**Hand-over after the visit to the gearbox plant**

The customer builds manual gearboxes for cars. They need a needle roller cage for a free-running gear: rollers held in a cage, with no rings of its own, running directly on the shaft and in the gear. They want 500,000 a year of this one size.

**What it fits**
- Journal 41 mm h5 and gear bore 46 mm G6, both hardened and ground.
- Abutments beside the gear, 37.8 mm H11 apart.
- It goes on along the shaft, over a spline 42.3 mm across its tips that stands in front of the journal. The gear then slides over it.

**What it goes through**
- In neutral the gear turns on the shaft at up to 6,000 rpm, lightly loaded.
- In gear the two are locked together. The bearing then stands still under up to 12 kN of radial load, shaken by the engine. Their present shafts come back with ripples worn into the journal, and they want that stopped.
- For clutch shocks they ask for a static rating of at least 85 kN to ISO 76.
- Gear oil from drillings in the shaft, -40 to 120 °C, for the life of the gearbox.

**Handling**
- It arrives in bulk boxes and a robot picks it. Cages must not hook into each other, and no roller may drop out before the gear is on.
- At most 50 g, oil not counted.

**Cost**
This is a cheap part, bought on price against several rivals.

**Our side**
We have the usual shop for small machine elements: turning, stamping, welding, moulding, cold heading, heat treatment, grinding, plating and automatic assembly. Suppliers bring strip, tube, wire, bar, castings, granules and tooling.

---

**Two and a half millimetres of room**

The journal and the gear bore leave (46 − 41)/2 = 2.5 mm, so the needles are 2.5 mm across. With h5 needles the play on the diameter comes to 0.009 to 0.044 mm, which suits a running gear.

There are two load cases. Idling, the load is light but the speed is high. The cage turns at 46/(41 + 46) = 53% of the gear's speed, about 3,200 rpm, and each needle spins 41/2.5 = 16.4 times per cage turn, about 52,000 rpm. Locked, nothing turns, and 12 kN shakes the same lines of contact.

A full complement without a cage would hold about 54 needles a row. Neighbours would rub with their surfaces running in opposite directions, and the fitter would have loose needles on his hands. So the needles need bars between them.

One row of needles about 33 mm long would give enough rating. But such a needle is 13 diameters long and skews easily, and the bars beside it would be 33.6 mm long instead of 16.1. Their sideways stiffness falls with the cube of length, by (33.6/16.1)³ = 9 times. I take two rows of 15.7 mm needles, in line, with a 1.4 mm ring between them.

Each needle bears over 14.7 mm once its edge radii are taken off. ISO 76 gives 44 × (1 − 2.5/43.5) × 2.5 × 14.7 = 1,524 N per needle, so 85 kN needs 56 needles, or 28 a row. I can fit 33 a row at 10.5°, with bars still 1.33 mm thick at the pitch circle. That makes 66 needles and 101 kN. It also leaves 24° between the first needle and the last, which I need next.

**Getting past the spline**

The needles can move out about 0.16 mm in their pockets, so they pass 41.33 mm unaided. The spline measures 42.3 mm. A closed ring would have to stretch by over 2%, and I allow glass-filled nylon 1.2% if it is to spring back. The ring must open, by π × (42.3 − 41.33) = 3.05 mm.

A plain gap would do that most easily. But open rings hook into each other in a box, and their ends can slip past one another. Two half cages would double the handling. Instead I cut two slots, one from each face, and leave a strap between them. It ties the far corner of one end to the near corner of the other, and bends into a flat S as the ends part.

Such a leaf strains by 3 × thickness × opening/length². Mine is 30 mm long, 0.8 mm thick beside its middle and 1.1 mm at the roots, where the bending is greatest. Taking 1.1 mm throughout, which overstates it, I get 3 × 1.1 × 3.05/30² = 1.1%. Half the length would mean four times the strain, so the strap takes most of the cage's width. The slots end in 0.55 mm corner radii, to keep cracks from starting.

When the ends are pushed together, the strap's heads meet the end bars after 1.5 mm. 

The split is also my answer to the rippled journals. A ring that can breathe under a shaking load lets the needles creep, so the contact lines keep changing. I can't calculate how well that works.

**Cage and raceways**

A steel cage of this section would weigh about 30 g and take the total to some 70 g. Glass-filled PA6 (PA6-GF30) weighs about 5 g and makes a good spring at this thickness.

The cage is 45.3 mm outside and 41.5 mm in the bore at its centre, so when centred it clears the gear by 0.35 mm and the journal by 0.25 mm. At nominal size the needles stop it after about 0.15 mm of sideways movement, before it touches either. It is 37.3 mm wide. Of the 0.5 mm end float, heating to 120 °C takes about 0.2 mm. A cone on each end ring, dropping 0.5 mm, leads the gear on. A groove 0.9 mm wide and 0.4 mm deep along each bar spreads the oil.

**Holding a needle that must still turn**

Each pocket has flat guide faces 0.7 mm high astride the pitch circle, 2.65 mm apart. They push the needle squarely, with 0.15 mm of play. Below them the walls close in at 30° to an inner mouth of 1.9 to 2.1 mm, so the needle cannot fall into the bore.

Outward, two lips leave 2.3 mm for a 2.5 mm needle, and each must give 0.1 mm. Lips at full height up to the rings could not give way there. So mine stand full for the middle 4 mm only, where the whole bar can bend aside, and fade to nothing at the rings. I estimate 1% strain in the snap and about 4 N to push a needle out again; both need testing.

**Needles**

They are 100Cr6, through-hardened to 58 to 65 HRC. At 33 million a year they are headed cold from annealed wire, hardened, tumbled, centreless ground, polished and sorted into 0.002 mm gauges. Over the last 2.5 mm at each end the radius falls by 0.005 mm, so that no edge digs into a raceway.

At 12 kN the usual rule gives the most loaded needle 5 × 12,000/66 = 910 N. Even if only the straight 10.7 mm carried it, the pressure would be about 1,600 MPa. Fewer needles share the load when the split stands under it and the play is at its largest. But even twice the force would give only about 2,300 MPa, against the 4,000 MPa behind the ISO rating.

**Getting 66 pockets out of a mould**

Milling the pockets would take far too long at this volume, so the cage is moulded in one shot. Two mould halves form the faces and the bore, which has 0.6° of draft from the centre ring to each face. One slide with two blades forms the slots. Thirty-three radial cores, each for one pair of pockets, form the rest of the outside. They meet along the groove floors, and over the cones as sunk lines 0.05 mm deep.

The lips stand 0.175 mm proud and would catch a solid core, so each pocket's walls are formed by two leaves that close before they draw out. Our presses drive slides to only four sides. The cores therefore leave the mould with the shot and are drawn beside the press, while a second set is in use. That is the costly part of this design.

The gate sits in the centre ring opposite the split, so the melt meets in the middle of the strap. An S-shaped leaf bends least there, and I swell it to 1.7 mm for the weld line.

**Assembly**

Nothing is bought finished, only wire and granules. The moisture-conditioned cage goes on an indexing mandrel, located by its split. Needles of one gauge are pressed in radially, pitch by pitch. A camera looks for gaps and torn lips; then the cage is washed, oiled and packed. At the gearbox it is spread over the spline, slid onto the journal and covered by the gear.

**Against the brief**

- Journal, bore and abutments: met, with 0.5 mm end float at nominal size.
- 42.3 mm spline: not shown yet. At nominal size the sum gives 1.1% strain against my 1.2%, but it leaves out the peaks at the slots' corners. With the lips at the tight end of their tolerance the needles can move out only about 0.03 mm, and the same sum gives 1.4%, over my 1.2%. The strap's taper lowers the strain, so it must be worked out with taper and corners before release, and such cages are to be tested. If it stays over 1.2%, the strap must be thinner. Nothing stops a fitter opening it further, and a 44 mm shoulder would take over 2% and spoil the strap. We must ask the customer for a fitting tool that limits the opening.
- Static rating 85 kN: met, 101 kN.
- 12 kN standing: met for contact pressure. Whether the ripples stop is to be tested.
- 6,000 rpm: to be tested.
- -40 to 120 °C in oil: to be tested. The grade should bear it, but we must order it heat-stabilised and age it in gear oil.
- No hooking: to be tested with a full box and the robot. The strap closes the ring, so two cages cannot link, but the 1.2 mm edge of one could still catch in a 1.5 mm slot of another. If it does, the slots must become narrower than that edge.
- No lost needles: to be tested.
- 50 g: met, 45 g.
- 500,000 a year: not shown. The processes suit it, but core handling must keep pace with the press, and the cycle times of both and of pressing in the needles are still to be worked out.
- Price: not costed. Tooling, core handling and needles must be priced and set against the rivals before we offer.

The pockets are my weakest point. Moulding tolerances let the play across a needle range from 0.02 to 0.28 mm, and the play along it from 0.1 to 0.7 mm. The lips vary too, so the mouths of the first shots must be gauged.

design.py (build123d, millimetres) builds the pieces and their assembly, and ends with product, the parts list, where each made piece names the folder of its shop programs. Its other words: bodies: what moves as one, the first standing still; joints: a tree, each at 0 in the pose drawn; order: each copy with the way it comes from, and how far; show: about six seconds of the product at work; spins: how it spins; part_of: the larger machine; yearly: how many are made in a year; spec: the ratings, loads, sizes and flows of such a product; tolerances: datums, sizes and fits that matter, by piece.

FILE: design.py
"""Double-row needle roller and cage assembly 41 x 46 x 37.8, with a sprung split, for a gearbox's idler gear."""

import math

from build123d import *


# Needles: they run on a journal 41 h5 and in a gear bore 46 G6, and are rated 101 kN static (ISO 76), 43 kN dynamic (ISO 281)
JOURNAL_D = 41  # the gearbox's shaft
NEEDLE_D = 2.5  # ISO 3096, flat ends
NEEDLE_L = 15.7  # within the standard's 15.8 h13
NEEDLE_EDGE_R = 0.5
CROWN_DROP = 0.005  # the track falls away toward each end, so that no edge bears on a raceway
CROWN_L = 2.5
PER_ROW = 33
PITCH_ANGLE = 10.5  # what is left of the circle goes to the split
PITCH_R = (JOURNAL_D + NEEDLE_D) / 2

# Cage
WIDTH = 37.3  # still free at 120 C in the 37.8 H11 between the abutments
OUTER_D = 45.3
BORE_D = 41.5  # at the centre ring
BORE_DRAFT = 0.6  # from the centre ring to each face
BORE_CHAMFER = 0.2
CENTRE_RING = 1.4
LEAD_IN = 0.5  # drop of the cone on each end ring, over which the gear slides on
BORE_AT_FACE = BORE_D + WIDTH * math.tan(math.radians(BORE_DRAFT))

# Pockets: square-cornered windows; flat faces guide the needle, a seat holds it inward, and two lips under the window's edges outward
POCKET_W = NEEDLE_D + 0.15  # between the guide faces
POCKET_L = NEEDLE_L + 0.4
GUIDE_H = 0.7  # astride the pitch circle
SEAT_ANGLE = 30  # of the seat and the lips' undersides to the radius
MOUTH = 2.3  # between the lips: the mould's core closes to pass them, and the needle snaps in
LIP_L = 4  # at mid-length, where the bar can bend aside; from there a lip fades out toward the rings
ROW_Z = (CENTRE_RING + POCKET_L) / 2
SHOULDER_Z = ROW_Z + POCKET_L / 2  # pockets and grooves end here, and the cones begin

# Groove along each bar: it carries oil, and lets the lips give way
GROOVE_W = 0.9
GROOVE_DEPTH = 0.4
GROOVE_FLANK = 60

# Seam of two pocket cores: it runs along a groove's floor, and on over each cone as a faint sunk line
SEAM_W = 0.1
SEAM_DEPTH = 0.05
SEAM_L = 1.1
CONE_ANGLE = math.degrees(math.atan2(LEAD_IN, WIDTH / 2 - SHOULDER_Z))

# Split: two slots, open to opposite faces, leave a strap that ties the ends together as a leaf spring
SPLIT_W = 3.8  # between the end bars; the strap's heads meet them, and stop the ends, after 1.5 of closing
STRAP_L = 30
STRAP_T = 0.8
STRAP_ROOT_T = 1.1
SWELL_W = 1.8  # the melt meets in the swelling, where the strap bends least
SWELL_L = 7
SWELL_R = 5
SLOT_END_R = 0.55
TIP_W = 1  # chamfer on both corners of a slot's mouth
TIP_L = 0.5

# Angles about the cage's axis, from the middle of the split
FIRST_POCKET = 180 - PITCH_ANGLE * (PER_ROW - 1) / 2
POCKET_ANGLES = [FIRST_POCKET + PITCH_ANGLE * i for i in range(PER_ROW)]
BAR_ANGLES = [FIRST_POCKET + PITCH_ANGLE * (i - 0.5) for i in range(PER_ROW + 1)]

LEAN = PITCH_ANGLE / 2
AXIS_HEIGHT = PITCH_R * math.cos(math.radians(LEAN)) + NEEDLE_D / 2
POSE = Pos(0, 0, AXIS_HEIGHT) * Rot(0, LEAN, 0) * Rot(90, 0, 90)
SEATS = [POSE * Rot(0, 0, a) * Pos(PITCH_R, 0, z) for z in (ROW_Z, -ROW_Z) for a in POCKET_ANGLES]


def around(angles):
    """Places about the cage's axis."""
    return Locations(*[Rot(0, 0, a) for a in angles])


def pocket(over):
    """The room for one needle, with its mouth toward +X."""
    r, guide, wall, lip, end = NEEDLE_D / 2, GUIDE_H / 2, POCKET_W / 2 - over, MOUTH / 2 - over, POCKET_L / 2 - over
    slope = math.tan(math.radians(SEAT_ANGLE))
    crest = guide + (wall - lip) / slope
    with BuildPart() as room:
        with BuildSketch():
            Polygon((r, 0), (r, wall), (crest + wall - lip, wall), (crest, lip), (guide, wall),
                    (-guide, wall), (-r, wall - (r - guide) * slope), (-r, 0), align=None)
            mirror(about=Plane.XZ)
        extrude(amount=end, both=True)

        # Run-outs of the lips
        with BuildSketch(Plane.YZ):
            Polygon((lip, LIP_L / 2), (wall, end), (-wall, end), (-lip, LIP_L / 2), align=None)
            mirror(about=Plane.XZ)
        extrude(amount=r)
    return room.part


def make_cage(over=0):
    """The mould's cores are cut to a cage whose outside and pocket walls stand a little over size."""
    face, outer, bore, bore_at_face = WIDTH / 2, OUTER_D / 2 + over, BORE_D / 2, BORE_AT_FACE / 2
    with BuildPart() as cage:
        with BuildSketch(Plane.XZ) as wall:
            with BuildLine():
                Polyline((bore, 0), (bore_at_face, face), (outer - LEAD_IN, face), (outer, SHOULDER_Z),
                         (outer, -SHOULDER_Z), (outer - LEAD_IN, -face), (bore_at_face, -face), close=True)
            make_face()
            chamfer(wall.vertices().group_by(Axis.X)[1], BORE_CHAMFER)
        revolve(axis=Axis.Z)

        # Pockets, in two rows
        with around(POCKET_ANGLES), Locations((PITCH_R, 0, ROW_Z), (PITCH_R, 0, -ROW_Z)):
            add(pocket(over), mode=Mode.SUBTRACT)

        # Grooves, from end ring to end ring
        with BuildSketch():
            with around(BAR_ANGLES), Locations((outer - GROOVE_DEPTH / 2, 0)):
                Trapezoid(GROOVE_W, GROOVE_DEPTH, GROOVE_FLANK, rotation=90)
        extrude(amount=SHOULDER_Z, both=True, mode=Mode.SUBTRACT)

        # Seams on both cones
        seam = Pos(outer, 0, SHOULDER_Z) * Rot(0, -CONE_ANGLE, 0)
        with around(BAR_ANGLES), Locations(seam, Rot(180, 0, 0) * seam):
            Box(2 * SEAM_DEPTH, SEAM_W, SEAM_L, align=(Align.CENTER, Align.CENTER, Align.MIN), mode=Mode.SUBTRACT)

        # One slot of the split, and the same turned end for end
        bar, flank, root = -SPLIT_W / 2, -STRAP_T / 2, STRAP_L / 2
        with BuildSketch(Plane.YZ):
            with BuildLine():
                FilletPolyline((bar - TIP_W, -face), (bar, TIP_L - face), (bar, root),
                               (STRAP_T / 2 - STRAP_ROOT_T, root), (flank, SWELL_L / 2), (-SWELL_W / 2, 0),
                               (flank, -SWELL_L / 2), (flank, TIP_L - face), (flank + TIP_W, -face),
                               radius=[0, 0, SLOT_END_R, SLOT_END_R, SWELL_R, SWELL_R, SWELL_R, 0, 0], close=True)
            add(make_face(), rotation=180)
        extrude(amount=OUTER_D, mode=Mode.SUBTRACT)
    return cage.part


def make_needle():
    r, end = NEEDLE_D / 2, NEEDLE_L / 2
    with BuildPart() as needle:
        with BuildSketch(Plane.XZ) as section:
            Polygon((0, -end), (r - CROWN_DROP, -end), (r, CROWN_L - end), (r, end - CROWN_L), (r - CROWN_DROP, end), (0, end), align=None)
            fillet(section.vertices().group_by(Axis.X)[1], NEEDLE_EDGE_R)
        revolve(axis=Axis.Z)
    return needle.part


if __name__ == "__main__":
    needle = make_needle()
    assembly = Compound(children=[
        POSE * make_cage(),  # Cage-1
        *[seat * needle for seat in SEATS],  # Needle
    ])

NEEDLES = {f"Needle-{n}": seat for n, seat in enumerate(SEATS, 1)}
AXIS = [0, 1, 0]
CAGE_TURN = 360
NEEDLE_TURN = CAGE_TURN * JOURNAL_D / NEEDLE_D  # rolling on the standing journal

product = {
    "name": "Split double-row needle roller cage",
    "yearly": 500000,
    "part_of": "car gearbox",
    "pieces": {
        "Cage": {"folder": "cage", "material": "PA6-GF30", "finish": "black plastic"},
        "Needle": {"folder": "needle", "material": "bearing steel 100Cr6", "finish": "polished steel"},
    },
    "bodies": {"cage": ["Cage-1"], **{name.lower(): [name] for name in NEEDLES}},
    "joints": [
        {"name": f"roll {name}", "type": "hinge", "on": "cage", "moves": name.lower(), "at": seat.position, "axis": AXIS}
        for name, seat in NEEDLES.items()
    ],
    # The cage orbits on its needles between the gearbox's journal and gear, which carry the radial load and aren't drawn
    "spins": {"axis": AXIS, "at": [0, 0, AXIS_HEIGHT]},
    "order": [
        {"put": ["Cage-1"]},
        *[{"put": [name], "from": seat.x_axis.direction, "travel": 2 * NEEDLE_D} for name, seat in NEEDLES.items()],
    ],
    "show": [{"move": {"spin": CAGE_TURN, **{f"roll {name}": NEEDLE_TURN for name in NEEDLES}}, "seconds": 6, "steady": True}],
    "spec": {
        "size": [JOURNAL_D + 2 * NEEDLE_D, WIDTH, JOURNAL_D + 2 * NEEDLE_D],
        "grams": 45,
        "use": "vehicle",  # shut in a gearbox, in oil
        "celsius": [-40, 120],
        "rpm": 6000,
    },
    "tolerances": {
        # Guide faces and ends of every pocket, as of this one; one ground core, with its leaves, forms them and both lips
        "Cage": {"datums": [[-PITCH_R, 0, -WIDTH / 2]], "features": [
            *[{"at": [-PITCH_R, side * POCKET_W / 2, ROW_Z], "place": 0.065} for side in (1, -1)],
            *[{"at": [-PITCH_R, 0, ROW_Z + side * POCKET_L / 2], "place": 0.1} for side in (1, -1)],
        ]},
        # ISO 3096: ground to h5, then sorted so that the needles of one cage lie within 0.002; the length is headed in a closed die
        "Needle": {"datums": [[0, 0, -NEEDLE_L / 2]], "features": [
            {"at": [NEEDLE_D / 2, 0, 0], "size": "h5", "ra": 0.1},
            {"at": [0, 0, NEEDLE_L / 2], "place": 0.1},
        ]},
    },
}
